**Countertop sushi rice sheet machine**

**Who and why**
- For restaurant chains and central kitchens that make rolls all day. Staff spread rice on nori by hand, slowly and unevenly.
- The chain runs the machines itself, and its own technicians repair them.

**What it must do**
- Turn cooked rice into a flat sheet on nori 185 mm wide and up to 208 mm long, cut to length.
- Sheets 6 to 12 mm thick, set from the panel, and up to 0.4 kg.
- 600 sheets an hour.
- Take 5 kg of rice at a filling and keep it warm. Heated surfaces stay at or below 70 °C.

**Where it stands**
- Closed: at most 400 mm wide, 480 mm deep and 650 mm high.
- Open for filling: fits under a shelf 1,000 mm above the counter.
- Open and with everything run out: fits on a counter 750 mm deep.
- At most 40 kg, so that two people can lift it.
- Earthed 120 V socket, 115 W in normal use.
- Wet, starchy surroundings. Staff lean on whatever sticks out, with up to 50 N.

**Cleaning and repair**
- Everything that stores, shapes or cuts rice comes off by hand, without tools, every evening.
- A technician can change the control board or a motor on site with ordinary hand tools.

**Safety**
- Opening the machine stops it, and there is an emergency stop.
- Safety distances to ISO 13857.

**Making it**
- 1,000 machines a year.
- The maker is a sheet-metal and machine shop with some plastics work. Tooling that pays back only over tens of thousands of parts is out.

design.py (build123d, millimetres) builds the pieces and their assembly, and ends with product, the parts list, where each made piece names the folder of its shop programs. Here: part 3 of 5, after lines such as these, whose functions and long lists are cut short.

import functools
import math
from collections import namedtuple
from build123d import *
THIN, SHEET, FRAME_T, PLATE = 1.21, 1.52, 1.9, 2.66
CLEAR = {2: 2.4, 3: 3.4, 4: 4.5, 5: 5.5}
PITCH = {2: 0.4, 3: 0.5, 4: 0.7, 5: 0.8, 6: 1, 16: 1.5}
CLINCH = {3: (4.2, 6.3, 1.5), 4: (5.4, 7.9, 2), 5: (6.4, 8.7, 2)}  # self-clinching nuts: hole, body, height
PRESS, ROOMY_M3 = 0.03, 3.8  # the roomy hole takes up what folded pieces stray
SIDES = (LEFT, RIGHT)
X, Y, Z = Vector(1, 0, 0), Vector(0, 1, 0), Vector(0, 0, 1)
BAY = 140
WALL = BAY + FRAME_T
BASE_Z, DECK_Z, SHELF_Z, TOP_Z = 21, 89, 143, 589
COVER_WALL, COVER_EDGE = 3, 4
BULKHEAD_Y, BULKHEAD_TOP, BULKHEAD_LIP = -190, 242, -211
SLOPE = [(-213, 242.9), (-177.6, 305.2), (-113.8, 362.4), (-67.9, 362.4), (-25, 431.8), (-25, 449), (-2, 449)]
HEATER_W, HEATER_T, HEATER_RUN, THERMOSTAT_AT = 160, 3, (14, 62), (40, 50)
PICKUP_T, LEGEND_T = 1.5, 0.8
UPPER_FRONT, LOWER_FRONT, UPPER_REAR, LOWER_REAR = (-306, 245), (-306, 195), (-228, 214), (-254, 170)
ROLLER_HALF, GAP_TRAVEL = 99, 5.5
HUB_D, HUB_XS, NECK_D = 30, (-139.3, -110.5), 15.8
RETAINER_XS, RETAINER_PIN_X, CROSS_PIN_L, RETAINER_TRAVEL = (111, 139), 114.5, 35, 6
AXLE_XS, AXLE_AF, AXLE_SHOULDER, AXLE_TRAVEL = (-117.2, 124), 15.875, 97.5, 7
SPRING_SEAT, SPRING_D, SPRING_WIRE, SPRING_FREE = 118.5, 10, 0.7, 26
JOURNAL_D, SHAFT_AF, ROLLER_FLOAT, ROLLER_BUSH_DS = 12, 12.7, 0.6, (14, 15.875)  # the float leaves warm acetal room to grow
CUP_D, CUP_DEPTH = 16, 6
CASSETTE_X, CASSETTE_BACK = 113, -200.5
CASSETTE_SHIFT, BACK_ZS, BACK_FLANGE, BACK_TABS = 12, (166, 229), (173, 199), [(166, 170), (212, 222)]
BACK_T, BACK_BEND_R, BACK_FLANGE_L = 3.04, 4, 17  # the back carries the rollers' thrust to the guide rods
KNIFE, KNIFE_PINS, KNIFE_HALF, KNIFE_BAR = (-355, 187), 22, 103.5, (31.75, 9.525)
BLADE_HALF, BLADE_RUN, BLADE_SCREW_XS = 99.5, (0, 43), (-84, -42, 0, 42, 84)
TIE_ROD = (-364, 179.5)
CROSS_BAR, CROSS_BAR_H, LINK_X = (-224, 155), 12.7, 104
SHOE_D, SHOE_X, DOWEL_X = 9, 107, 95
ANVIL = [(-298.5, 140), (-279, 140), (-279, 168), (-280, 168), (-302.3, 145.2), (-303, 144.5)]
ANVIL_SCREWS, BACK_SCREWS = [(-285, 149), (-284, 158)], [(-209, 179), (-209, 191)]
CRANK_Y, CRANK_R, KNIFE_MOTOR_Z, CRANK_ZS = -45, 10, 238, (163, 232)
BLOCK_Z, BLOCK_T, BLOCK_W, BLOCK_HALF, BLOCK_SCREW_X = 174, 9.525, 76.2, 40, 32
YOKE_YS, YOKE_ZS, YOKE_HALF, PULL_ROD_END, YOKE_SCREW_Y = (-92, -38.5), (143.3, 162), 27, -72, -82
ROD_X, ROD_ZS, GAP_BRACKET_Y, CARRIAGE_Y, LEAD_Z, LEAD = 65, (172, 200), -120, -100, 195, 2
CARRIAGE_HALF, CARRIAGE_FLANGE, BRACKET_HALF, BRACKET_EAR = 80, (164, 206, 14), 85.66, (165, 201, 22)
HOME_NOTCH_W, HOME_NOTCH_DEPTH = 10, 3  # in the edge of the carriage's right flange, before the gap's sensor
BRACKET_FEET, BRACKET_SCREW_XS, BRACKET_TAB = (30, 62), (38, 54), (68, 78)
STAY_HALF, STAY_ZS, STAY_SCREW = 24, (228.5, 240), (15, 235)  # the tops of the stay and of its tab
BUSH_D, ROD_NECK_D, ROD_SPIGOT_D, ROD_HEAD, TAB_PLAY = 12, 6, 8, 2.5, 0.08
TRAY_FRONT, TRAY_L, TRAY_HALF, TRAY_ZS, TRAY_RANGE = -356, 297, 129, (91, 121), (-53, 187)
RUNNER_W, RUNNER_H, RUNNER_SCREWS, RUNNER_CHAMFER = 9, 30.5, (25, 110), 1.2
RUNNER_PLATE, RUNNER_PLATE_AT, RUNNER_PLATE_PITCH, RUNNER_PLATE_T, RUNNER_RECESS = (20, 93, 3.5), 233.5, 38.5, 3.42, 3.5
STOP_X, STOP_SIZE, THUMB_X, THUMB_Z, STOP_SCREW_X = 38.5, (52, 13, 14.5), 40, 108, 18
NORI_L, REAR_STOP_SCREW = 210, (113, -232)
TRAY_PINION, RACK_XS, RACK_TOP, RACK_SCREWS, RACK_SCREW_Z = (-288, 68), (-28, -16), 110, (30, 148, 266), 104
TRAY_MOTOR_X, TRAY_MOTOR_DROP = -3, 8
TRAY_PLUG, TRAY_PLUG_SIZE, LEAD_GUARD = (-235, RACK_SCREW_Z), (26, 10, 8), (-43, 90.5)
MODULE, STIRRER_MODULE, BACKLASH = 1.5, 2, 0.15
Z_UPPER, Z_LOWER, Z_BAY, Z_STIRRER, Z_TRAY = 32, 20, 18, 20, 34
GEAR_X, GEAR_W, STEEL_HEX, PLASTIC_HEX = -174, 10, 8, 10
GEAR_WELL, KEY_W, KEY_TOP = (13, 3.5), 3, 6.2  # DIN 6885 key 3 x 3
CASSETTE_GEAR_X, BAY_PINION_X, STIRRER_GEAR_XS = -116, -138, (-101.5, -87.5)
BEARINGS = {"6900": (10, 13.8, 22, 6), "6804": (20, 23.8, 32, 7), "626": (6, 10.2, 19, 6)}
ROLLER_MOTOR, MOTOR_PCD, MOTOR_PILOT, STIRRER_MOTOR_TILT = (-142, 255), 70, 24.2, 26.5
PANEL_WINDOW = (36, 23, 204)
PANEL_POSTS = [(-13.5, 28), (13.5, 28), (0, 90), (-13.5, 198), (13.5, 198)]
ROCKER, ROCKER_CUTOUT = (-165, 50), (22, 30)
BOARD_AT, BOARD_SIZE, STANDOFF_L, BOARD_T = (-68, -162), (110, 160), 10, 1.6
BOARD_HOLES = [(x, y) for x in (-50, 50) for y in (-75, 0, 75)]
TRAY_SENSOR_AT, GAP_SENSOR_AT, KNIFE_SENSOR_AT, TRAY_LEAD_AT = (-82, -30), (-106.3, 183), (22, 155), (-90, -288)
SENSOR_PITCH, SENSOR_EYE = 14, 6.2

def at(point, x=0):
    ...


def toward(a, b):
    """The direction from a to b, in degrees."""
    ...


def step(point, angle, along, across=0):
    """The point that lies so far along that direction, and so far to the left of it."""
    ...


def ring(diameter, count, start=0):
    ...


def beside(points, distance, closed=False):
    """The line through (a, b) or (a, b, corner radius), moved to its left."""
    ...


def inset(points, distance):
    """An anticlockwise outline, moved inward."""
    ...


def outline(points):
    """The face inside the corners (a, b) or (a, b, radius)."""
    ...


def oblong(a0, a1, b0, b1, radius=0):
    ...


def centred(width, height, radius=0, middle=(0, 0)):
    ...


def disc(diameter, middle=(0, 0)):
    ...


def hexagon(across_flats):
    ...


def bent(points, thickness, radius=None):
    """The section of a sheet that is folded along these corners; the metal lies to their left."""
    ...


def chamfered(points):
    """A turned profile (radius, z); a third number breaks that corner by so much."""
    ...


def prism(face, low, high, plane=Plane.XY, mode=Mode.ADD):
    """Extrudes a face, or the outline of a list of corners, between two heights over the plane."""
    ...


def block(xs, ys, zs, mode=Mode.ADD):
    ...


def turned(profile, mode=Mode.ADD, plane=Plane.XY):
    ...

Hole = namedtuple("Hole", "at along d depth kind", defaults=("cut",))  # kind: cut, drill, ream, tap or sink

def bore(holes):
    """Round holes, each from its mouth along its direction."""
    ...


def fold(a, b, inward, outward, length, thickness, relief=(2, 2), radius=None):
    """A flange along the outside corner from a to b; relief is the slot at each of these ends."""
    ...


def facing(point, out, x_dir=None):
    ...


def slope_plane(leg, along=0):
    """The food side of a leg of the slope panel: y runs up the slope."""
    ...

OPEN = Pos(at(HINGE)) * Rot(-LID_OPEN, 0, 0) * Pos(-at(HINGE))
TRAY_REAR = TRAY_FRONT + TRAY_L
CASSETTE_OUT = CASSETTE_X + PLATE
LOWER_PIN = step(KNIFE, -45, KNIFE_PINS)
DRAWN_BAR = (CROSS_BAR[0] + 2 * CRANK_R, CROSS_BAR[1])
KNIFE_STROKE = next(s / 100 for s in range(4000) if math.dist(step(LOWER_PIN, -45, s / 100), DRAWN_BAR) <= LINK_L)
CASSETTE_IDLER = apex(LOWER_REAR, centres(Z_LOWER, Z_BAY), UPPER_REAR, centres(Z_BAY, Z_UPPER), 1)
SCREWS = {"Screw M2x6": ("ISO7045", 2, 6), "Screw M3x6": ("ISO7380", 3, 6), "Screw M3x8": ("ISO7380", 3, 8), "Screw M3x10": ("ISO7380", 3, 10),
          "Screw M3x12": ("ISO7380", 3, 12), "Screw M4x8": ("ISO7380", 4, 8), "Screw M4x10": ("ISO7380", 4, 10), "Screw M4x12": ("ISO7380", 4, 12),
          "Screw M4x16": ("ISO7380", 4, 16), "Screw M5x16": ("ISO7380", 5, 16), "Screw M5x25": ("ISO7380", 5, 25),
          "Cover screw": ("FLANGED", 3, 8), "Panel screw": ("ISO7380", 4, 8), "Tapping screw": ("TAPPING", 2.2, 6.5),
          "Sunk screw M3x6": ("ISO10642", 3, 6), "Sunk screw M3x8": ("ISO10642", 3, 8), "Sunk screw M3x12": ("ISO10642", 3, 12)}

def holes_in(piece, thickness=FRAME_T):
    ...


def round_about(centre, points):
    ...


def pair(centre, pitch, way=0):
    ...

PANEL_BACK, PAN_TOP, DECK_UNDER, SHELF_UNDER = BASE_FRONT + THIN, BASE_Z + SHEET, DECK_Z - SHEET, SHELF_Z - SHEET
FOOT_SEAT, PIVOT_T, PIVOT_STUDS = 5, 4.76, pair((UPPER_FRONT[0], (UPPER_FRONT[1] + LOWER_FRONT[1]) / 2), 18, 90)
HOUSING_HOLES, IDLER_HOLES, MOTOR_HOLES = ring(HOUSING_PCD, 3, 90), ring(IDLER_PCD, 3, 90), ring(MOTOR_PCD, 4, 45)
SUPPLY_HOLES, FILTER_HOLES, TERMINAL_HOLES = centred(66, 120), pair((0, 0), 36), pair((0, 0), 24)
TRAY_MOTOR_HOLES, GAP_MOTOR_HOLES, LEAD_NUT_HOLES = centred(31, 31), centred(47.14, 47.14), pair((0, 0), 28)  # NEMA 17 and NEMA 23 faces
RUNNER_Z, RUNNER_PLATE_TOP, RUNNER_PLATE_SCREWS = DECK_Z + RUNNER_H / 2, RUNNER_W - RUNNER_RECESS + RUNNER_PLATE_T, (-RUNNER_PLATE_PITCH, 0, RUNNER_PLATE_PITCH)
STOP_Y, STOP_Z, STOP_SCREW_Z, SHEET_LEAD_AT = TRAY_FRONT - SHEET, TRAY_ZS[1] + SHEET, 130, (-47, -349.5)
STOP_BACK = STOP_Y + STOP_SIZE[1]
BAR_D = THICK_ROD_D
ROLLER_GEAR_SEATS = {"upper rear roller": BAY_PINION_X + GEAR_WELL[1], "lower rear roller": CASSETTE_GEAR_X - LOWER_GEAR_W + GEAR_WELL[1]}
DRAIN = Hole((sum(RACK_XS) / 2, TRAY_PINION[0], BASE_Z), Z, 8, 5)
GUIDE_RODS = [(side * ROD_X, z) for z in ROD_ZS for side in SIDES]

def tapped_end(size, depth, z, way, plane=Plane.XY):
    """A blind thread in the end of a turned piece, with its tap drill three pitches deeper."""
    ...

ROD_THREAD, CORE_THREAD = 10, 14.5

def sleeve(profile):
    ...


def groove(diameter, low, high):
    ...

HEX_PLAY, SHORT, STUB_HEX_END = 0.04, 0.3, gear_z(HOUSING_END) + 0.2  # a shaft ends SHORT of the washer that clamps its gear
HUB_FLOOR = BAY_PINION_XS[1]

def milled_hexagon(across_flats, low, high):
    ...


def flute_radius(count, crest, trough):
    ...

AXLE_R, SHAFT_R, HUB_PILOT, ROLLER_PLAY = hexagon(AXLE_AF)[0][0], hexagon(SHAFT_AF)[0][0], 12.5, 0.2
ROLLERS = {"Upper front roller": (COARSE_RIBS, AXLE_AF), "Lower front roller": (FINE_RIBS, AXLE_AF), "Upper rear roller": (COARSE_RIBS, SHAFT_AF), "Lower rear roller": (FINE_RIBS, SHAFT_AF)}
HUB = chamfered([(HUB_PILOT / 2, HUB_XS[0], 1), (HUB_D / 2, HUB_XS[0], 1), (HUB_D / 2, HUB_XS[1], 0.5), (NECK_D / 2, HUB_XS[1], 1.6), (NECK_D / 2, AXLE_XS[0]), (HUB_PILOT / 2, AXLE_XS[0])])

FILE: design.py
AXLE = chamfered([(0, AXLE_XS[0]), (6.8, AXLE_XS[0]), (AXLE_R, AXLE_XS[0] + 1.7), (AXLE_R, AXLE_SHOULDER), (NECK_D / 2, AXLE_SHOULDER), (NECK_D / 2, AXLE_XS[1], 0.5), (0, AXLE_XS[1])])
AXLE_NECK = (NECK_D, HUB_XS[1], -ROLLER_HALF)
CROSS_PIN_HOLE = Hole((NECK_D / 2, 0, RETAINER_PIN_X), -X, 3 - PRESS, NECK_D, "ream")


def roller_blank(name):
    crest = ROLLERS[name][0][1]
    return chamfered([(0, -ROLLER_HALF), (crest, -ROLLER_HALF, 0.3), (crest, ROLLER_HALF, 0.3), (0, ROLLER_HALF)])


def roller(name):
    ribs, across_flats = ROLLERS[name]
    with BuildPart() as drum:
        turned(roller_blank(name))
        with PolarLocations(0, ribs[0], 180 / ribs[0]):
            add(Solid.make_cylinder(flute_radius(*ribs), 2 * ROLLER_HALF, Plane((ribs[2] + flute_radius(*ribs), 0, -ROLLER_HALF))), mode=Mode.SUBTRACT)
        prism(hexagon(across_flats + ROLLER_PLAY), -ROLLER_HALF, ROLLER_HALF, mode=Mode.SUBTRACT)
    return drum.part


def make_roller_hub():
    with BuildPart() as hub:
        turned(HUB)
        prism(hexagon(SHAFT_AF + 0.1), HUB_XS[0], HUB_FLOOR, mode=Mode.SUBTRACT)
        prism(hexagon(AXLE_AF + 0.2), AXLE_XS[0], HUB_XS[1], mode=Mode.SUBTRACT)
    return hub.part


def make_roller_axle():
    with BuildPart() as axle:
        prism(hexagon(AXLE_AF), *AXLE_XS)
        turned(AXLE, Mode.INTERSECT)
        groove(*AXLE_NECK)
        bore([Hole((0, 0, AXLE_XS[1]), -Z, SPRING_D + 0.5, AXLE_XS[1] - SPRING_SEAT), CROSS_PIN_HOLE])
    return axle.part


# A rear roller rides on a steel shaft, which carries its gear and turns in two bushes
SHAFT_ENDS = {f"{level} roller shaft": (ROLLER_GEAR_SEATS[f"{level.lower()} rear roller"] + SHORT, CASSETTE_OUT + 1) for level in ("Upper", "Lower")}
BUSH_XS = (ROLLER_HALF + ROLLER_FLOAT, CASSETTE_OUT + 0.14)
ROLLER_BUSH = chamfered([(JOURNAL_D / 2 + 0.015, BUSH_XS[0], 0.4), (ROLLER_BUSH_DS[1] / 2, BUSH_XS[0], 0.2), (ROLLER_BUSH_DS[1] / 2, CASSETTE_X), (ROLLER_BUSH_DS[0] / 2 + 0.03, CASSETTE_X),
                         (ROLLER_BUSH_DS[0] / 2 + 0.03, BUSH_XS[1], 0.3), (JOURNAL_D / 2 + 0.015, BUSH_XS[1])])


def roller_shaft_profile(name):
    (left, right), journal = SHAFT_ENDS[name], JOURNAL_D / 2 - 0.05
    return chamfered([(0, left), (journal, left, 0.6), (journal, -ROLLER_HALF), (SHAFT_R, -ROLLER_HALF, 0.3), (SHAFT_R, ROLLER_HALF, 0.3), (journal, ROLLER_HALF), (journal, right, 0.6), (0, right)])


def roller_shaft(name):
    left, right = SHAFT_ENDS[name]
    with BuildPart() as shaft:
        prism(hexagon(SHAFT_AF), left, right)
        turned(roller_shaft_profile(name), Mode.INTERSECT)
        milled_hexagon(PLASTIC_HEX - HEX_PLAY, left, CASSETTE_GEAR_X)
        tapped_end(4, ROD_THREAD, left, 1)
    return shaft.part


def make_upper_roller_shaft():
    return roller_shaft("Upper roller shaft")


def make_lower_roller_shaft():
    return roller_shaft("Lower roller shaft")


def make_roller_bush():
    return sleeve(ROLLER_BUSH)


def make_upper_front_roller():
    return roller("Upper front roller")


def make_lower_front_roller():
    return roller("Lower front roller")


def make_upper_rear_roller():
    return roller("Upper rear roller")


def make_lower_rear_roller():
    return roller("Lower rear roller")


RETAINER_FLOOR, RETAINER_FLANGE, SPIGOT_END = AXLE_XS[1] + AXLE_TRAVEL + RETAINER_TRAVEL, 129, BAY + RETAINER_TRAVEL - 0.3
RETAINER = chamfered([(NECK_D / 2 + 0.05, RETAINER_XS[0], 0.4), (HUB_D / 2, RETAINER_XS[0], 0.6), (HUB_D / 2, RETAINER_FLANGE), (21.5, RETAINER_FLANGE, 0.5), (21.5, RETAINER_FLANGE + 2.5),
                      (10, RETAINER_XS[1]), (JOURNAL_D / 2 - 0.05, RETAINER_XS[1]), (JOURNAL_D / 2 - 0.05, SPIGOT_END, 0.5), (0, SPIGOT_END), (0, RETAINER_FLOOR), (NECK_D / 2 + 0.05, RETAINER_FLOOR)])
RETAINER_SLOT = (3.2, RETAINER_PIN_X - 1.5, RETAINER_PIN_X + 1.5 + AXLE_TRAVEL + RETAINER_TRAVEL)


def make_retainer():
    width, low, high = RETAINER_SLOT
    with BuildPart() as retainer:
        turned(RETAINER)
        prism(oblong(-width / 2, width / 2, low, high, width / 2), -HUB_D, HUB_D, Plane.YZ, Mode.SUBTRACT)
    return retainer.part


def make_retainer_spring():
    with BuildPart() as spring:
        turned(oblong(SPRING_D / 2 - SPRING_WIRE, SPRING_D / 2, 0, RETAINER_FLOOR - SPRING_SEAT))
    return spring.part


# The retainer's spigot turns in a cup that is pressed into the pivot plate, flush with the wall
PIVOT_CUP = chamfered([(JOURNAL_D / 2 + 0.02, 0, 0.3), (CUP_D / 2 + 0.025, 0, 0.4), (CUP_D / 2 + 0.025, CUP_DEPTH + 1.5, 0.4), (0, CUP_DEPTH + 1.5), (0, CUP_DEPTH), (JOURNAL_D / 2 + 0.02, CUP_DEPTH)])
PIVOT_HOLES = [*(Hole(at(p, WALL), X, CUP_D, PIVOT_T, "ream") for p in (UPPER_FRONT, LOWER_FRONT)), *(Hole(at(p, WALL), X, CLEAR[4], PIVOT_T, "drill") for p in PIVOT_STUDS)]


def make_pivot_cup():
    return sleeve(PIVOT_CUP)


def make_pivot_plate():
    with BuildPart() as plate:
        prism(oblong(UPPER_FRONT[0] - 13, UPPER_FRONT[0] + 13, LOWER_FRONT[1] - 13, UPPER_FRONT[1] + 13, 13), WALL, WALL + PIVOT_T, Plane.YZ)
        bore(PIVOT_HOLES)
    return plate.part

# ================================================================ cassette and knife
# For washing, the cassette is pushed CASSETTE_SHIFT to the right: its gear leaves the bay pinion, its keyholes leave the guide rods and the pull rod, and it comes out forward
CASSETTE_HOLES = [Hole(at(p), X, d, PLATE, kind) for places, d, kind in (((UPPER_REAR, LOWER_REAR), ROLLER_BUSH_DS[0], "ream"), ((CASSETTE_IDLER,), CLINCH[5][0], "drill"),
                  (ANVIL_SCREWS + BACK_SCREWS, CLEAR[3], "cut"), ((TIE_ROD,), CLEAR[4], "cut")) for p in places]


def slot(a, b, width):
    way = toward(a, b)
    return [(*step(p, way, along * width / 2, across * width / 2), width / 2) for p, along, across in ((a, -1, -1), (b, 1, -1), (b, 1, 1), (a, -1, 1))]


def make_cassette_side():
    edge = [(-196, 145, 2), (-196, 229, 2), (-240, 229, 10), (-274, 207, 8), (-284, 175, 5), (-320, 175, 5), (-345, 200, 5), (-372, 200, 5), (-372, 172, 5),
            (-332, 138.5, 5), (-277, 138.5, 2), (-272, 145, 2)]
    with BuildPart() as plate:
        prism(edge, 0, PLATE, Plane.YZ)
        prism(slot(step(KNIFE, -45, -0.3), step(LOWER_PIN, -45, KNIFE_STROKE + 0.3), SHOE_D + 0.25), -1, 4, Plane.YZ, Mode.SUBTRACT)
        prism(slot(step(CROSS_BAR, 0, -0.3), step(DRAWN_BAR, 0, 0.3), SHOE_D + 0.25), -1, 4, Plane.YZ, Mode.SUBTRACT)
        for low, high in BACK_TABS:
            block((-1, 4), (CASSETTE_BACK, BULKHEAD_Y), (low - TAB_PLAY, high + TAB_PLAY), Mode.SUBTRACT)
        bore(CASSETTE_HOLES)
    return plate.part


KEYHOLE_R, DETENT, FINGER_L, FINGER_SLIT = ROD_NECK_D / 2 + 0.075, 0.4, 38, 2.5


def keyhole(x, z):
    return outline(slot((x - CASSETTE_SHIFT, z), (x, z), 2 * KEYHOLE_R)) + disc(BAR_D + 0.8, (x - CASSETTE_SHIFT, z))


def latching_keyhole(x, z):
    """Open to the lower edge, which leaves a spring finger under it; the finger's ramp catches behind the rod's neck."""
    mouth, below = (BAR_D + 0.8) / 2, BACK_ZS[0] - 1 - z
    corners = [(-CASSETTE_SHIFT - mouth, below), (mouth - CASSETTE_SHIFT, below), (mouth - CASSETTE_SHIFT, -KEYHOLE_R - 0.3), (-1.9, DETENT - KEYHOLE_R), (-0.6, -KEYHOLE_R),
               (FINGER_L - 2, -KEYHOLE_R, 1), (FINGER_L - 2, FINGER_SLIT - KEYHOLE_R, 1), (KEYHOLE_R, FINGER_SLIT - KEYHOLE_R), (KEYHOLE_R, KEYHOLE_R, KEYHOLE_R),
               (mouth - CASSETTE_SHIFT, KEYHOLE_R), (mouth - CASSETTE_SHIFT, mouth, 1), (-CASSETTE_SHIFT - mouth, mouth, mouth)]
    return outline([(x + p[0], z + p[1], *p[2:]) for p in corners])


def make_cassette_back():
    back = CASSETTE_BACK + BACK_T
    with BuildPart() as plate:
        block((-CASSETTE_X, CASSETTE_X), (CASSETTE_BACK, back), BACK_ZS)
        for side in SIDES:
            fold(*((side * CASSETTE_X, back, z) for z in BACK_FLANGE), -X * side, -Y, BACK_FLANGE_L, BACK_T, (3, 3), BACK_BEND_R)
            for run in BACK_TABS:
                block((side * CASSETTE_X, side * CASSETTE_OUT), (CASSETTE_BACK, back), run)
            for face in (latching_keyhole(side * ROD_X, ROD_ZS[0]), keyhole(side * ROD_X, ROD_ZS[1])):
                prism(face, -back - 1, -CASSETTE_BACK + 1, Plane.XZ, Mode.SUBTRACT)
        bore(holes_in("Cassette back", BACK_T))
    return plate.part


ANVIL_NOTCH = (101.5, 107.5, 146)
ANVIL_HOLES = [Hole(at(p, side * CASSETTE_X), -X * side, 3, 9, "tap") for side in SIDES for p in ANVIL_SCREWS]


def make_counter_block():
    near, far, floor = ANVIL_NOTCH
    with BuildPart() as anvil:
        prism(ANVIL, -CASSETTE_X, CASSETTE_X, Plane.YZ)
        for side in SIDES:
            block((side * near, side * far), (-310, -270), (floor, 170), Mode.SUBTRACT)
        bore(h._replace(depth=CASSETTE_X - far + 0.1) for h in ANVIL_HOLES)
    return anvil.part


def dowel_holes(places):
    return [Hole((side * KNIFE_HALF, y, 0), -X * side, 6 - PRESS, KNIFE_HALF - DOWEL_X + 0.5, "ream") for side in SIDES for y in places]


def blind(holes):
    """Reamed blind holes, with the pilot drill's room beyond them."""
    bore(holes)
    for h in holes:
        core = round(h.d - 0.2, 1) / 2
        turned([(0, 1), (core, 1), (core, h.depth + 0.5), (0, h.depth + 0.5 + 0.6 * core)], Mode.SUBTRACT, Plane(h.at, z_dir=h.along))


BLADE_THREADS = [Hole((x, KNIFE_PINS / 2, KNIFE_BAR[1] / 2), -Z, 3, KNIFE_BAR[1] + 0.1, "tap") for x in BLADE_SCREW_XS]


def make_knife_bar():
    with BuildPart() as bar:
        prism(centred(*KNIFE_BAR, 0, (KNIFE_PINS / 2, 0)), -KNIFE_HALF, KNIFE_HALF, Plane.YZ)
        blind(dowel_holes((0, KNIFE_PINS)))
        bore(BLADE_THREADS)
    return bar.part


BLADE_BEVEL, BLADE_LAND = 20, 0.6  # the land shears rice, and is too blunt to slit skin


def make_blade():
    back, edge = BLADE_RUN
    with BuildPart() as blade:
        prism([(back, 0), (edge - (THIN - BLADE_LAND) / math.tan(math.radians(BLADE_BEVEL)), 0), (edge, THIN - BLADE_LAND), (edge, THIN), (back, THIN)], -BLADE_HALF, BLADE_HALF, Plane.YZ)
        bore(Hole((x, KNIFE_PINS / 2, 0), Z, CLEAR[3], THIN) for x in BLADE_SCREW_XS)
    return blade.part


PULL_NECK_AF, PULL_HEAD_D = 5.5, 8
CROSS_BAR_SLOT, CROSS_BAR_EYE = slot((-CASSETTE_SHIFT, 0), (3, 0), PULL_NECK_AF + 0.2), Hole((-CASSETTE_SHIFT, BAR_D / 2, 0), -Y, PULL_HEAD_D + 0.4, BAR_D + 0.1, "drill")


def make_cross_bar():
    with BuildPart() as bar:
        prism(centred(BAR_D, CROSS_BAR_H), -KNIFE_HALF, KNIFE_HALF, Plane.YZ)
        prism(CROSS_BAR_SLOT, -BAR_D, BAR_D, Plane.XZ, Mode.SUBTRACT)
        blind(dowel_holes((0,)))
        bore([CROSS_BAR_EYE])
    return bar.part


LINK_HOLES = [Hole(at(p), X, 6.03, PLATE, "ream") for p in (CROSS_BAR, LOWER_PIN)]


def make_link():
    spine = [CROSS_BAR, (CROSS_BAR[0] - 34, CROSS_BAR[1] + 0.5, 60), LOWER_PIN]  # bowed to pass under the roller's bush
    with BuildPart() as link:
        prism(beside(spine, 3.5) + beside(spine, -3.5)[::-1], 0, PLATE, Plane.YZ)
        for eye in (CROSS_BAR, LOWER_PIN):
            prism(disc(12.5, eye), 0, PLATE, Plane.YZ)
        bore(LINK_HOLES)
    return link.part


# A shoe is trapped between the link and the cassette side
SHOE = chamfered([(2.985, SHOE_X, 0.3), (6, SHOE_X, 0.4), (6, CASSETTE_X - 0.15), (SHOE_D / 2, CASSETTE_X - 0.15), (SHOE_D / 2, CASSETTE_OUT - 0.1, 0.4), (2.985, CASSETTE_OUT - 0.1)])


def make_shoe():
    with BuildPart() as shoe:
        turned(SHOE)
    return shoe.part


# The two flats of the pull rod's neck lie in the cross bar's keyhole
PULL_ROD_START, PULL_NECK = CROSS_BAR[0] + BAR_D / 2, (PULL_NECK_AF, -BAR_D - 0.1, 0)
PULL_ROD = chamfered([(0, PULL_NECK[1] - ROD_HEAD), (PULL_HEAD_D / 2, PULL_NECK[1] - ROD_HEAD, 1), (PULL_HEAD_D / 2, 0), (BAR_D / 2, 0, 0.3),
                      (BAR_D / 2, PULL_ROD_END - PULL_ROD_START, 0.6), (0, PULL_ROD_END - PULL_ROD_START)])
PULL_ROD_THREAD = Hole((0, BAR_D / 2, YOKE_SCREW_Y - PULL_ROD_START), -Y, 3, BAR_D + 0.1, "tap")


def make_pull_rod():
    with BuildPart() as bar:
        turned(PULL_ROD)
        for side in SIDES:
            block((-BAR_D, BAR_D), (side * PULL_NECK_AF / 2, side * BAR_D), PULL_NECK[1:], Mode.SUBTRACT)
        bore([PULL_ROD_THREAD])
    return bar.part


# A ball bearing, tight on the m6 crank pin, rolls in the yoke's slot; the shelf keeps the yoke level
YOKE_PLAN = oblong(-YOKE_HALF, YOKE_HALF, *YOKE_YS, 2)
YOKE_SLOT = slot((-CRANK_R - 0.3, CRANK_Y - CRANK_R), (CRANK_R + 0.3, CRANK_Y - CRANK_R), BEARINGS["626"][2] + 0.1)
YOKE_BORE = Hole((0, YOKE_YS[0], CROSS_BAR[1]), Y, 9.6, PULL_ROD_END - YOKE_YS[0])
YOKE_SCREW = Hole((0, YOKE_SCREW_Y, YOKE_ZS[0]), Z, CLEAR[3], CROSS_BAR[1] - YOKE_ZS[0], "sink")


def make_yoke():
    with BuildPart() as yoke:
        prism(YOKE_PLAN, *YOKE_ZS)
        prism(YOKE_SLOT, *YOKE_ZS, mode=Mode.SUBTRACT)
        bore([YOKE_BORE, YOKE_SCREW])
    return yoke.part


# The crank turns in a 6804 bearing just over its disc, so that the gearmotor gives only the torque
CRANK_L, CRANK_SEAT, CRANK_PIN_DEPTH = CRANK_ZS[1] - CRANK_ZS[0], BLOCK_Z - CRANK_ZS[0], 7
CRANK = chamfered([(0, 0), (15.8, 0, 0.5), (15.8, CRANK_SEAT - 1, 0.5), (11.5, CRANK_SEAT - 1), (11.5, CRANK_SEAT), (10.005, CRANK_SEAT), (10.005, CRANK_SEAT + 8),
                   (9.8, CRANK_SEAT + 9), (9.8, CRANK_L, 0.5), (0, CRANK_L)])
CRANK_BORE = Hole((0, 0, CRANK_L), -Z, 10, 28, "ream")
CRANK_HOLES = [Hole((CRANK_R, 0, 0), Z, 6 - PRESS, CRANK_PIN_DEPTH, "ream"), Hole((9.8, 0, CRANK_L - 14), -X, 4, 9, "tap")]


def make_crank():
    with BuildPart() as crank:
        turned(CRANK)
        blind([CRANK_BORE, CRANK_HOLES[0]])
        bore(CRANK_HOLES[1:])
    return crank.part


BLOCK_ROOT, BLOCK_SEAT_W = CARRIAGE_Y + PLATE - CRANK_Y, BEARINGS["6804"][3]
BLOCK_SEAT_R, BLOCK_EYE_R = (BEARINGS["6804"][2] - 0.01) / 2, 14.8  # 32 K7
BLOCK_BORE = [(BLOCK_SEAT_R + 0.3, 0), (BLOCK_SEAT_R, 0.3), (BLOCK_SEAT_R, BLOCK_SEAT_W), (BLOCK_EYE_R, BLOCK_SEAT_W), (BLOCK_EYE_R, BLOCK_T)]
BLOCK_THREADS = [Hole((side * BLOCK_SCREW_X, BLOCK_ROOT, BLOCK_T / 2), Y, 4, ROD_THREAD + 1, "tap") for side in SIDES]


def make_bearing_block():
    with BuildPart() as support:
        block((-BLOCK_HALF, BLOCK_HALF), (BLOCK_ROOT, BLOCK_ROOT + BLOCK_W), (0, BLOCK_T))
        turned([(0, 0), *BLOCK_BORE, (0, BLOCK_T)], Mode.SUBTRACT)
        for h in BLOCK_THREADS:
            tapped_end(h.d, h.depth, 0, 1, Plane(h.at, z_dir=h.along))
    return support.part


# ================================================================ gap drive
GUIDE_ROD_L = CARRIAGE_Y - CASSETTE_BACK - BACK_T
GUIDE_ROD_NECK, GUIDE_ROD_THREAD = (ROD_NECK_D, -BACK_T - 0.15, 0), 16
GUIDE_ROD = chamfered([(0, GUIDE_ROD_NECK[1] - ROD_HEAD), (BAR_D / 2, GUIDE_ROD_NECK[1] - ROD_HEAD, 1), (BAR_D / 2, GUIDE_ROD_L), (ROD_SPIGOT_D / 2 - 0.015, GUIDE_ROD_L),
                       (ROD_SPIGOT_D / 2 - 0.015, GUIDE_ROD_L + PLATE - SHORT, 0.3), (0, GUIDE_ROD_L + PLATE - SHORT)])
GAP_BRACKET_HOLES = [*holes_in("Gap bracket", PLATE), *(Hole((x, GAP_BRACKET_Y, z), Y, BUSH_D, 3, "ream") for x, z in GUIDE_RODS[2:]),
                     *(Hole((x, GAP_BRACKET_Y, z), Y, BAR_D + 1, 3) for x, z in (*GUIDE_RODS[:2], (0, CROSS_BAR[1]))),
                     Hole((0, GAP_BRACKET_Y, LEAD_Z), Y, 38.2, 3), Hole(at(GAP_SENSOR_AT, BRACKET_HALF), -X, SENSOR_EYE, 3)]
CARRIAGE_HOLES = [*holes_in("Carriage"), *(Hole((x, CARRIAGE_Y, z), Y, ROD_SPIGOT_D, 3, "ream") for x, z in GUIDE_RODS), Hole((0, CARRIAGE_Y, CROSS_BAR[1]), Y, BUSH_D, 3, "ream"),
                  Hole((0, CARRIAGE_Y, LEAD_Z), Y, 11.2, 3), Hole((KNIFE_SENSOR_AT[0], CARRIAGE_Y, KNIFE_SENSOR_AT[1]), Y, SENSOR_EYE, 3), Hole((0, CRANK_Y, KNIFE_MOTOR_Z), -Z, MOTOR_PILOT, 3)]


def make_guide_rod():
    with BuildPart() as bar:
        turned(GUIDE_ROD)
        groove(*GUIDE_ROD_NECK)
        tapped_end(5, GUIDE_ROD_THREAD, GUIDE_ROD[-1][1], -1)
    return bar.part


def make_gap_bracket():
    """Its tabs stand in slots of the shelf, and a stay over the motor ties its top to the bulkhead. The sensor on its right ear sees the notch in the carriage's flange come, short of the thick end."""
    rear, (low, high, ear), (stay, tab), front = GAP_BRACKET_Y + PLATE, BRACKET_EAR, STAY_ZS, BULKHEAD_Y + SHEET + PLATE
    half = [(BRACKET_HALF, SHELF_Z + 0.3), (BRACKET_HALF, 213, 5), (34, stay - 2 * PLATE, 5)]
    with BuildPart() as bracket:
        prism(half + [(-p[0], *p[1:]) for p in half[::-1]], -rear, -GAP_BRACKET_Y, Plane.XZ)
        prism(bent([(rear, stay - 3 * PLATE), (rear, stay), (front, stay), (front, tab)], PLATE), -STAY_HALF, STAY_HALF, Plane.YZ)
        for side in SIDES:
            fold(*((side * x, rear, SHELF_Z) for x in BRACKET_FEET), Z, -Y, 22, PLATE, (3, 3))
            block([side * x for x in BRACKET_TAB], (GAP_BRACKET_Y, rear), (SHELF_UNDER, SHELF_Z + 1))
        fold(*((BRACKET_HALF, GAP_BRACKET_Y, z) for z in (low, high)), -X, Y, ear, PLATE, (3, 3))
        bore(GAP_BRACKET_HOLES)
    return bracket.part


def make_carriage():
    """Its flanges meet the gap bracket just past the thin end. The knife's sensor sees the yoke come home."""
    foot, neck, (low, high, width) = SHELF_Z + 1.5, 34, CARRIAGE_FLANGE
    with BuildPart() as carriage:
        prism(bent([(CRANK_Y + neck, KNIFE_MOTOR_Z), (CARRIAGE_Y, KNIFE_MOTOR_Z), (CARRIAGE_Y, foot)], PLATE), -CARRIAGE_HALF, CARRIAGE_HALF, Plane.YZ)
        for side in SIDES:
            prism([(side * 90, high + 3), (side * ROD_X, high + 3), (side * neck, 222, 5), (side * neck, 250), (side * 90, 250)], 0, 110, Plane.XZ, Mode.SUBTRACT)
            fold(*((side * CARRIAGE_HALF, CARRIAGE_Y + PLATE, z) for z in (low, high)), -X * side, -Y, width, PLATE, (3, 3))
        edge = (CARRIAGE_Y + PLATE - width, GAP_SENSOR_AT[1])
        prism(centred(2 * HOME_NOTCH_DEPTH, HOME_NOTCH_W, middle=edge), CARRIAGE_HALF - PLATE, CARRIAGE_HALF, Plane.YZ, Mode.SUBTRACT)
        bore(CARRIAGE_HOLES)
    return carriage.part


# ================================================================ tray
def make_tray_motor_bracket():
    """Its end lips make it a drip cup over the drain; its corners are filled with silicone."""
    y = TRAY_PINION[0]
    with BuildPart() as bracket:
        prism(bent([(-42, 36), (-42, PAN_TOP), (TRAY_MOTOR_X, PAN_TOP), (TRAY_MOTOR_X, 84)], FRAME_T), -y - 32, -y + 32, Plane.XZ)
        for way in SIDES:
            fold((-36.2, y + way * 32, PAN_TOP), (TRAY_MOTOR_X - 5.8, y + way * 32, PAN_TOP), -Y * way, Z, 11, FRAME_T, (1.9, 1.9))
        bore([*holes_in("Tray motor bracket"), DRAIN, Hole(at(TRAY_PINION, TRAY_MOTOR_X), -X, 18.2, 3)])
    return bracket.part


SHEET_LEAD = Hole((*SHEET_LEAD_AT, STOP_SCREW_Z), -Z, 4, 12, "drill")


def make_tray_pan():
    low, top = TRAY_ZS
    root = 3 * SHEET
    with BuildPart() as pan:
        block((-TRAY_HALF, TRAY_HALF), (TRAY_FRONT, TRAY_REAR), (top - SHEET, top))
        for side in SIDES:
            fold((side * TRAY_HALF, TRAY_FRONT + root, top), (side * TRAY_HALF, TRAY_REAR - root, top), -X * side, -Z, top - low, SHEET, (5, 5))
        for y, way, notch in ((TRAY_FRONT, 1, 2), (TRAY_REAR, -1, 6)):
            fold((root - TRAY_HALF, y, top), (TRAY_HALF - root, y, top), Y * way, -Z, top - low, SHEET, (5, 5))
            block((-TRAY_HALF, TRAY_HALF), (y, y + way * SHEET), (low, top - root))
            block((-95, 95), (y - 2, y + 2), (low - 1, low + notch), Mode.SUBTRACT)
        bore([*holes_in("Tray pan"), SHEET_LEAD])
    return pan.part


RUNNER_RUN, RUNNER_MITRE = (4.5, TRAY_L - 3), 30
RUNNER_HOLES = [*(Hole((RUNNER_W, s, 0), -X, CLEAR[3], RUNNER_W + 0.1, "sink") for s in RUNNER_SCREWS),
                *(Hole((RUNNER_W - RUNNER_RECESS, RUNNER_PLATE_AT + s, 0), -X, CLEAR[3], RUNNER_W - RUNNER_RECESS + 0.1, "drill") for s in RUNNER_PLATE_SCREWS)]
RUNNER_POCKET = inset(centred(RUNNER_PLATE[1], RUNNER_PLATE[0], RUNNER_PLATE[2], (RUNNER_PLATE_AT, 0)), -0.2)
RUNNER_PLATE_HOLES = [Hole((0, s, RUNNER_PLATE_T), -Z, CLEAR[3], RUNNER_PLATE_T + 0.1, "sink") for s in RUNNER_PLATE_SCREWS]


def make_runner():
    """Its chamfers clear the bend of the rail."""
    (front, rear), half = RUNNER_RUN, RUNNER_H / 2
    with BuildPart() as runner:
        prism(chamfered([(0, -half), (RUNNER_W, -half, RUNNER_CHAMFER), (RUNNER_W, half, RUNNER_CHAMFER), (0, half)]), -rear, -front, Plane.XZ)
        prism([(0, front), (RUNNER_W, front + RUNNER_W * math.tan(math.radians(RUNNER_MITRE))), (RUNNER_W, front)], -half, half, mode=Mode.SUBTRACT)
        prism(RUNNER_POCKET, RUNNER_W - RUNNER_RECESS, RUNNER_W, Plane.YZ, Mode.SUBTRACT)
        bore(RUNNER_HOLES)
    return runner.part


def make_runner_plate():
    with BuildPart() as plate:
        prism(centred(*RUNNER_PLATE), 0, RUNNER_PLATE_T)
        bore(RUNNER_PLATE_HOLES)
    return plate.part


def make_rack_angle():
    """Its left leg reaches nearly to the deck, and keeps the sheet sensor's lead from rack and pinion."""
    top, back, (guard, foot) = TRAY_ZS[1] - SHEET, RACK_XS[1] + SHEET, LEAD_GUARD
    with BuildPart() as angle:
        prism(bent([(back, RACK_SCREW_Z - 6), (back, top), (guard, top), (guard, foot)], SHEET), -TRAY_REAR + 12, -TRAY_FRONT - 12, Plane.XZ)
        bore(holes_in("Rack angle"))
    return angle.part


RACK_PITCH_Z, RACK_YS = TRAY_PINION[1] + MODULE * Z_TRAY / 2, (TRAY_FRONT + 3.5, TRAY_REAR - 3.5)
RACK_HOLES = [Hole((RACK_XS[1], TRAY_FRONT + s, RACK_SCREW_Z), -X, 3, RACK_XS[1] - RACK_XS[0] + 0.1, "tap") for s in RACK_SCREWS]


def make_rack():
    pitch, flank = math.pi * MODULE, math.tan(math.radians(20))
    half = lambda rise: pitch / 4 + BACKLASH / 2 - rise * flank
    gaps = [TRAY_PINION[0] + k * pitch for k in range(-15, 50)]
    teeth = [(y + way * half(rise), RACK_PITCH_Z + rise) for y in gaps for way, rise in ((-1, -MODULE), (-1, 1.25 * MODULE), (1, 1.25 * MODULE), (1, -MODULE))]
    with BuildPart() as rack:
        prism(teeth + [(teeth[-1][0], RACK_TOP), (teeth[0][0], RACK_TOP)], *RACK_XS, Plane.YZ)
        block((-BAY, BAY), RACK_YS, (0, RACK_TOP + 1), Mode.INTERSECT)
        bore(RACK_HOLES)
    return rack.part


def make_stop_bracket():
    with BuildPart() as bracket:
        prism(bent([(STOP_BACK, 135), (STOP_BACK, STOP_Z), (STOP_Y, STOP_Z), (STOP_Y, TRAY_ZS[0] + 2)], SHEET), -62, 62, Plane.YZ)
        block((-16, 16), (STOP_Y - 1, STOP_BACK + 5), (115, 140), Mode.SUBTRACT)
        prism(centred(8, 6, 3, (-STOP_X, STOP_SCREW_Z + 0.3)), -STOP_BACK - 3, -STOP_BACK + 1, Plane.XZ, Mode.SUBTRACT)
        bore([*holes_in("Stop bracket"), SHEET_LEAD, *(Hole((side * THUMB_X, STOP_Y, THUMB_Z), Y, CLEAR[4], 2) for side in SIDES)])
    return bracket.part


# Stop blocks: z = 0 is the face on the bracket's ear, y is up from the screws
STOP_YS = (STOP_Z - STOP_SCREW_Z, STOP_Z - STOP_SCREW_Z + STOP_SIZE[2])
STOP_PILOTS = [Hole((side * STOP_SCREW_X, 0, 0), Z, 1.75, 7, "drill") for side in SIDES]
STOP_CHAMFER, STOP_ROUND = 1.2, 3
SENSOR_POCKET, SENSOR_BOX, SENSOR_COUNTERBORE = (26, 7.8, 2.2), (22, 7.5, 8.5), (4.4, 1.6)
SENSOR_SCREWS = [(side * 5, 0) for side in SIDES]
SENSOR_LEAD = Hole((SHEET_LEAD_AT[0] + STOP_X, STOP_YS[0], STOP_BACK - SHEET_LEAD_AT[1]), Y, 4, 4, "drill")


def stop_blank():
    width, depth, _ = STOP_SIZE
    prism([(0, STOP_YS[0] + STOP_CHAMFER), (STOP_CHAMFER, STOP_YS[0]), (depth, STOP_YS[0]), (depth, STOP_YS[1], STOP_ROUND), (0, STOP_YS[1])], -width / 2, width / 2, Plane(origin=(0, 0, 0), x_dir=Z, z_dir=-X))
    prism(oblong(-width / 2, width / 2, 0, depth, STOP_ROUND), -STOP_YS[1], -STOP_YS[0], Plane.XZ, Mode.INTERSECT)
    for h in STOP_PILOTS:
        turned([(0, 0), (h.d / 2, 0), (h.d / 2, h.depth), (0, h.depth + 0.3 * h.d)], Mode.SUBTRACT, Plane(h.at))


def make_stop_block():
    with BuildPart() as stop:
        stop_blank()
    return stop.part


def make_sensor_block():
    with BuildPart() as stop:
        stop_blank()
        prism(centred(*SENSOR_POCKET), 0, SENSOR_BOX[2], mode=Mode.SUBTRACT)
        bore([SENSOR_LEAD, *(Hole((*p, STOP_SIZE[1]), -Z, d, depth) for p in SENSOR_SCREWS for d, depth in ((CLEAR[2], 6), SENSOR_COUNTERBORE))])
    return stop.part


def make_rear_stop():
    z, bar, (x, y) = TRAY_ZS[1], STOP_BACK + SHEET + NORI_L, REAR_STOP_SCREW
    tab_corners = lambda a, b: outline(oblong(a - 1, b + 1, z + 4, z + 11)) - outline([(a, z), (b, z), (b, z + 10, 5), (a, z + 10, 5)])
    with BuildPart() as stop:
        prism(oblong(-x - 9, x + 9, y - 10, bar + 20, 4), z, z + THIN)
        block((11 - x, x - 11), (y - 11, bar), (z - 1, z + 2), Mode.SUBTRACT)
        fold((-25, bar, z), (25, bar, z), Y, Z, 10, THIN)
        prism(tab_corners(-25, 25), -bar - 2, -bar + 1, Plane.XZ, Mode.SUBTRACT)
        for side in SIDES:
            fold((side * (x - 11), y - 10, z), (side * (x - 11), y + 55, z), X * side, Z, 10, THIN, (1, 2))
            prism(tab_corners(y - 10, y + 55), *sorted((side * (x - 12), side * (x - 9))), Plane.YZ, Mode.SUBTRACT)
            prism(slot((side * x, y), (side * x, bar), CLEAR[4]), z - 1, z + 2, mode=Mode.SUBTRACT)
    return stop.part


def make_pickup_plate():
    with BuildPart() as plate:
        prism([(-100, 0, 4), (-10, 0, 4), (-10, -65, 9), (10, -65, 9), (10, 0, 4), (100, 0, 4), (100, 105, 4), (-100, 105, 4)], 0, PICKUP_T)
    return plate.part


# ================================================================ circuit boards
PANEL_BOARD = oblong(-17.5, 17.5, PANEL_WINDOW[1] + 1, PANEL_WINDOW[2] - 1)
PANEL_BOARD_HOLE, MAIN_BOARD_HOLE = 2.4, 3.2
PANEL_PLUG = (0, 53)
VH_PITCH, VH_PIN_HOLE, VH_POLES = 3.96, 1.7, {"supply": 2, "heater": 3}  # JST VH pins
# Plugs of the main board: reference, kind, place on the board. Plugs of one kind serve like loads, pole for pole
PLUGS = {"supply": ("J1", "Power plug", (42, 52)), "stirrer motor": ("J2", "Plug 2", (-36, 72)), "knife motor": ("J3", "Plug 2", (-24, 72)), "heater": ("J4", "Heater plug", (-12, 72)),
         "roller motor": ("J5", "Plug 7", (6.25, 72)), "gap motor": ("J6", "Plug 4", (24, 72)), "gap sensor": ("J7", "Plug 3", (-34, 62)), "knife sensor": ("J8", "Plug 3", (-20, 62)),
         "tray sensor": ("J9", "Plug 3", (38, 66)), "tray motor": ("J10", "Plug 4", (34, -72)), "sheet sensor": ("J11", "Plug 3", (-22, -72)),
         "panel": ("J12", "Plug 6", (-2, -72)), "stop button": ("J13", "Stop plug", (-36, -72)), "cover switch": ("J14", "Guard plug", (-34, -62)), "lid switch": ("J15", "Guard plug", (-22, -62)),
         "rice sensor": ("J16", "Plug 3", (-9, -62)), "bay lamp": ("J17", "Lamp plug", (4, -62)), "hopper lamp": ("J18", "Lamp plug", (-7, 62)),
         "hatch switch": ("J19", "Guard plug", (48, 63))}
PLUG_SIZES = {"Plug 2": (7.4, 5.8, 10), "Plug 3": (9.9, 5.8, 10), "Plug 4": (12.4, 5.8, 10), "Plug 6": (17.4, 5.8, 10), "Power plug": (7.9, 8.5, 14), "Guard plug": (5.9, 4.5, 8),
              "Plug 7": (19.9, 5.8, 10), "Stop plug": (7.9, 4.5, 8), "Heater plug": (11.8, 8.5, 14), "Lamp plug": (4.5, 3.5, 5.6)}
LEAD_RISE = 11  # least room for a lead's bend over its plug


def make_main_board():
    with BuildPart() as board:
        prism(centred(*BOARD_SIZE), 0, BOARD_T)
        bore(Hole((*p, 0), Z, MAIN_BOARD_HOLE, BOARD_T) for p in BOARD_HOLES)
        for name, poles in VH_POLES.items():
            x, y = PLUGS[name][2]
            bore(Hole((x + (k - (poles - 1) / 2) * VH_PITCH, y, 0), Z, VH_PIN_HOLE, BOARD_T) for k in range(poles))
    return board.part


def make_panel_board():
    with BuildPart() as board:
        prism(PANEL_BOARD, 0, BOARD_T)
        bore(Hole((*p, 0), Z, PANEL_BOARD_HOLE, BOARD_T) for p in PANEL_POSTS)
    return board.part


# ================================================================ bought parts
def make_screw(kind):
    standard, d, length = SCREWS[kind]
    r, tip = d / 2, 0.12 * d
    shank = [(0, -length), (r - tip, -length), (r, tip - length)]
    with BuildPart() as screw:
        if standard == "ISO10642":
            turned([*shank, (r, -0.62 * d), (1.12 * d, 0), (0, 0)])
            prism(hexagon(2), -1.1, 0, mode=Mode.SUBTRACT)
        elif standard in ("ISO7380", "FLANGED"):
            rim = [(1.15 * d, 0), (1.15 * d, 0.2 * d), (0.87 * d, 0.2 * d)] if standard == "FLANGED" else [(0.95 * d, 0), (0.95 * d, 0.22 * d, 0.16 * d)]
            turned([*shank, (r, 0), *rim, (0.42 * d, 0.55 * d), (0, 0.55 * d)])
            prism(hexagon({3: 2, 4: 2.5, 5: 3}[d]), 0.2 * d, d, mode=Mode.SUBTRACT)
        else:
            point = [(0, -length), (0.2, -length), (r, 0.8 * d - length)] if standard == "TAPPING" else shank
            turned([*point, (r, 0), (r + 1, 0), (r + 1, 0.8 * d, 0.4 * d), (0, 0.8 * d)])
            for size in ((d, 0.5), (0.5, d)):
                prism(centred(*size), 0.35 * d, d, mode=Mode.SUBTRACT)
    return screw.part


def round_part(profile):
    with BuildPart() as part:
        turned(chamfered(profile))
    return part.part


def make_ring(bore_d, outside, width, edge=0):
    corners = oblong(bore_d / 2, outside / 2, 0, width)
    return round_part([(*p, edge) for p in corners] if edge else corners)


def make_bearing_ring(size, inner):
    """With two seals, whose lips on the outer ring run in grooves of the inner."""
    shaft, race, outside, width = BEARINGS[size]
    seat, face, play = (shaft / 2, race / 2, 0.05) if inner else (outside / 2, race / 2 + 0.05, 0)
    lips = [p for z in (0.6, width - 1) for p in ((face, z - play), (face - 0.35, z - play), (face - 0.35, z + 0.4 + play), (face, z + 0.4 + play))]
    return round_part([(seat, 0, 0.3), (face, 0), *lips, (face, width), (seat, width, 0.3)])


def make_o_ring(seat_d, cord):
    with BuildPart() as seal:
        Torus((seat_d + cord) / 2, cord / 2)
    return seal.part


def make_nut(thread, across_flats, height):
    with BuildPart() as nut:
        prism(hexagon(across_flats), 0, height)
        bore([Hole((0, 0, 0), Z, thread, height)])
    return nut.part


def make_dowel(d, length):
    return round_part([(0, 0), (d / 2, 0, d / 10), (d / 2, length, d / 10), (0, length)])


def make_set_screw(length):
    with BuildPart() as screw:
        turned(chamfered([(0, -length), (2, -length, 0.48), (2, 0), (0, 0)]))
        prism(hexagon(2), -0.39 * length, 0, mode=Mode.SUBTRACT)
    return screw.part


def make_clinch_nut(size):
    hole, body, height = CLINCH[size]
    return round_part([(size / 2, -0.9), (hole / 2, -0.9), (hole / 2, 0), (body / 2, 0), (body / 2, height), (size / 2, height)])


def make_stud(length):
    return round_part([(0, 0), (2, 0), (2, length, 0.48), (0, length)])


def make_clip_bush(grip):
    """Slit, with a flange before the sheet and a barb behind it."""
    inside, seat = BAR_D / 2 + 0.04, BUSH_D / 2 - 0.02
    with BuildPart() as bush:
        turned(chamfered([(inside, -6), (seat - 0.3, -6), (seat + 0.6, -grip - 0.05), (seat, -grip - 0.05), (seat, 0), (8.5, 0), (8.5, 1), (inside, 1, 0.3)]))
        block((0, 9), (-1.9, 1.9), (-6, 1), Mode.SUBTRACT)
    return bush.part


def make_tray_plug():
    with BuildPart() as plug:
        prism(centred(*TRAY_PLUG_SIZE[:2], 2), 0, TRAY_PLUG_SIZE[2])
        bore([Hole((0, 0, 0), Z, CLEAR[3], TRAY_PLUG_SIZE[2])])
    return plug.part


def make_e_clip():
    with BuildPart() as clip:
        turned(oblong(4, 8, 0, 1))
        prism([(0, -3.3), (9, -3.9), (9, 3.9), (0, 3.3)], 0, 1, mode=Mode.SUBTRACT)
    return clip.part


def make_shoulder_screw():
    with BuildPart() as screw:
        turned(chamfered([(0, -5), (2, -5, 0.4), (2, 0), (2.49, 0), (2.49, 10), (4.5, 10), (4.5, 13.5, 0.4), (0, 13.5)]))
        prism(hexagon(2.5), 11.3, 14, mode=Mode.SUBTRACT)
    return screw.part


def make_thumb_screw(thread, length, head, height, recess=0, coin_slot=0):
    r, neck = thread / 2, head / 3 if thread < 5 else head / 2 - 1
    crown = [(recess / 2, height, 0.3), (recess / 2, height - 1.5), (0, height - 1.5)] if recess else [(0, height)]
    with BuildPart() as screw:
        turned(chamfered([(0, -length), (r, -length, 0.4), (r, 0), (neck, 0), (neck, height / 4), (head / 2, height / 4, 0.3), (head / 2, height, 0.8), *crown]))
        bore(Hole((*p, height), -Z, head / 7, 0.75 * height) for p in ring(1.06 * head, 12))
        if coin_slot:
            block((-head, head), (-coin_slot / 2, coin_slot / 2), (height - coin_slot, height), Mode.SUBTRACT)
    return screw.part


def make_grommet(hole, inside, grip):
    return round_part([(inside / 2, -1.5, 0.5), (hole / 2 + 2.5, -1.5, 0.6), (hole / 2 + 2.5, 0), (hole / 2, 0), (hole / 2, grip), (hole / 2 + 2.5, grip),
                       (hole / 2 + 2.5, grip + 1.5, 0.6), (inside / 2, grip + 1.5, 0.5)])


def make_gland():
    with BuildPart() as gland:
        turned(chamfered([(4, -8), (8, -8, 0.5), (8, 0), (7.6, 0), (7.6, 5.5), (10.6, 5.5, 0.5), (10.6, 19), (7.6, 25), (4, 25)]))
        prism(outline(hexagon(19)) - disc(8), 0, 3.5)
    return gland.part


def tapped(places, size, z, depth):
    """The threads of a bought unit, as the list for the product."""
    return [{"male": False, "d": size, "pitch": PITCH[size], "from": [*p, z], "to": [*p, z + depth]} for p in places]


def male(size, pitch, low, high):
    return [{"male": True, "d": size, "pitch": pitch, "from": [0, 0, low], "to": [0, 0, high]}]

def cut_threads(threads):
    bore(Hole(t["from"], (Vector(t["to"]) - Vector(t["from"])).normalized(), t["d"], math.dist(t["from"], t["to"])) for t in threads)


def make_box(size, threads=(), radius=1.5):
    with BuildPart() as box:
        prism(centred(*size[:2], radius), 0, size[2])
        if threads:
            cut_threads(threads)
    return box.part


SUPPLY, FILTER, TERMINAL, SENSOR = (97, 159, 30), (44, 50, 28), (34, 18, 30), (26, 12, 7)
SENSOR_THREADS = tapped(pair((0, 0), SENSOR_PITCH), 3, 0, SENSOR[2])
GEARMOTOR_THREADS, TRAY_MOTOR_THREADS = tapped(MOTOR_HOLES, 4, 0, -10), tapped(round_about((0, -TRAY_MOTOR_DROP), TRAY_MOTOR_HOLES), 3, 0, -7)
GAP_MOTOR_THREADS, LEAD_NUT_THREADS, SHEET_SENSOR_THREADS = tapped(GAP_MOTOR_HOLES, 4, 0, -8), tapped(LEAD_NUT_HOLES, 3, 0, -3.5), tapped(SENSOR_SCREWS, 2, SENSOR_BOX[2], -5)
GEARMOTOR_L, GEARMOTOR_LEAD = 105, Vector(0, -29, -95)


def make_gearmotor():
    """Frame 60: gearhead, motor and end cap behind the face z = 0."""
    with BuildPart() as motor:
        prism(centred(60, 60, 4), -42, 0)
        turned(chamfered([(0, -GEARMOTOR_L), (29, -GEARMOTOR_L, 2), (29, -85), (28, -85), (28, -50), (29, -50), (29, -41), (12, -41), (12, 1.8), (0, 1.8)]))
        bore([Hole((0, 0, 1.8), -Z, 10.1, 13.8)])
        cut_threads(GEARMOTOR_THREADS)
    return motor.part


def make_motor_shaft(d, length, keyed=False):
    with BuildPart() as shaft:
        turned(chamfered([(0, -11.9), (d / 2 - 0.01, -11.9), (d / 2 - 0.01, length, 0.5), (0, length)]))
        if keyed:
            block((0, KEY_TOP), (0.01 - KEY_W / 2, KEY_W / 2 - 0.01), (length - 22, length - 2))
        else:
            block((d / 2 - 0.5, d), (-d, d), (5, length), Mode.SUBTRACT)
    return shaft.part


def make_tray_motor():
    body = (0, -TRAY_MOTOR_DROP)
    with BuildPart() as motor:
        prism(centred(42, 42, 3, body), -30, 0)
        prism(centred(42, 42, 6, body), -70, -30)
        prism(disc(18), 0, 1.5)
        bore([Hole((0, 0, 1.5), -Z, 8.1, 13.5)])
        cut_threads(TRAY_MOTOR_THREADS)
    return motor.part


def make_gap_motor():
    with BuildPart() as motor:
        prism(centred(56.4, 56.4, 4), -6, 0)
        prism(centred(56.4, 56.4, 12), -54, -6)
        prism(disc(38.1), 0, 1.6)
        bore([Hole((0, 0, 1.6), -Z, 8.1, 21.6)])
        cut_threads(GAP_MOTOR_THREADS)
    return motor.part


def make_lead_nut():
    with BuildPart() as nut:
        turned(chamfered([(4.03, -3.5), (18, -3.5, 0.3), (18, 0), (5.1, 0), (5.1, 11.5, 0.3), (4.03, 11.5)]))
        cut_threads(LEAD_NUT_THREADS)
    return nut.part


def make_rocker():
    width, height = ROCKER_CUTOUT
    with BuildPart() as rocker:
        prism(centred(height - 0.3, width - 0.3), -22, 0)
        prism(centred(height + 3, width + 4, 1.5), 0, 2)
        prism([(-11, 2), (11, 2), (11, 7.5, 0.8), (0, 4.6, 20), (-11, 3.5, 0.5)], -8.5, 8.5, Plane.XZ)
        for side in SIDES:
            prism([(side * (height / 2 - 1), -COVER_WALL - 0.05), (side * (height / 2 + 0.6), -COVER_WALL - 0.05), (side * (height / 2 - 1), -12)], -4, 4, Plane.XZ)
    return rocker.part


def make_stop_head():
    with BuildPart() as head:
        turned([(0, 0), (5.95, 0), (5.95, 9), (12, 9), (15, 12, 1), (15, 19, 2.5), (0, 21)])
    return head.part


def make_protector():
    with BuildPart() as protector:
        prism(centred(14, 30, 1), -30.5, 0)
        turned(chamfered([(0, 0), (5, 0), (5, 9), (3, 9), (3, 13, 0.6), (0, 13)]))
    return protector.part


def make_heater():
    """A foil with a foam back, laid round the panel's two bends; its thermostat stands on the lowest leg."""
    (first, last), legs = HEATER_RUN, SLOPE[1:5]
    face = [step(legs[0], toward(*legs[:2]), first), (*legs[1], 2 * SHEET), (*legs[2], SHEET), step(legs[2], toward(*legs[2:]), last)]
    with BuildPart() as heater:
        prism(beside(face, -SHEET) + beside(face, -SHEET - HEATER_T)[::-1], -HEATER_W / 2, HEATER_W / 2, Plane.YZ)
        prism(centred(24, 14, 2, THERMOSTAT_AT), -SHEET - 8, -SHEET - 1, slope_plane(1))
    return heater.part


FILTER_LINES, FILTER_TAB = [(0, side * 8, 22) for side in SIDES], (FILTER[0] + 12, 6.3, 0.8)


def make_filter_line():
    """One of the filter's two ways, from tab to tab."""
    with BuildPart() as line:
        Box(*FILTER_TAB)
    return line.part


def make_filter():
    with BuildPart() as case:
        add(make_box(FILTER, tapped(FILTER_HOLES, 3, 0, 6), 3))
        with Locations(FILTER_LINES):
            Box(*FILTER_TAB, mode=Mode.SUBTRACT)
    return case.part


def make_mains_plug():
    with BuildPart() as plug:
        prism([(-6, 0), (6, 0), (12, 18), (12, 38, 3), (-12, 38, 3), (-12, 18)], 0, 20)
        for side in SIDES:
            block((side * 5.6, side * 7.1), (38, 55), (10, 16.4))
        prism(disc(4.8, (0, 4)), -58, -38, Plane.XZ)
    return plug.part


if __name__ == "__main__":
    screw = {kind: make_screw(kind) for kind in SCREWS}

    def seat_of(item):
        return (OPEN if item.body == "lid" else Location()) * facing(item.at, item.out)
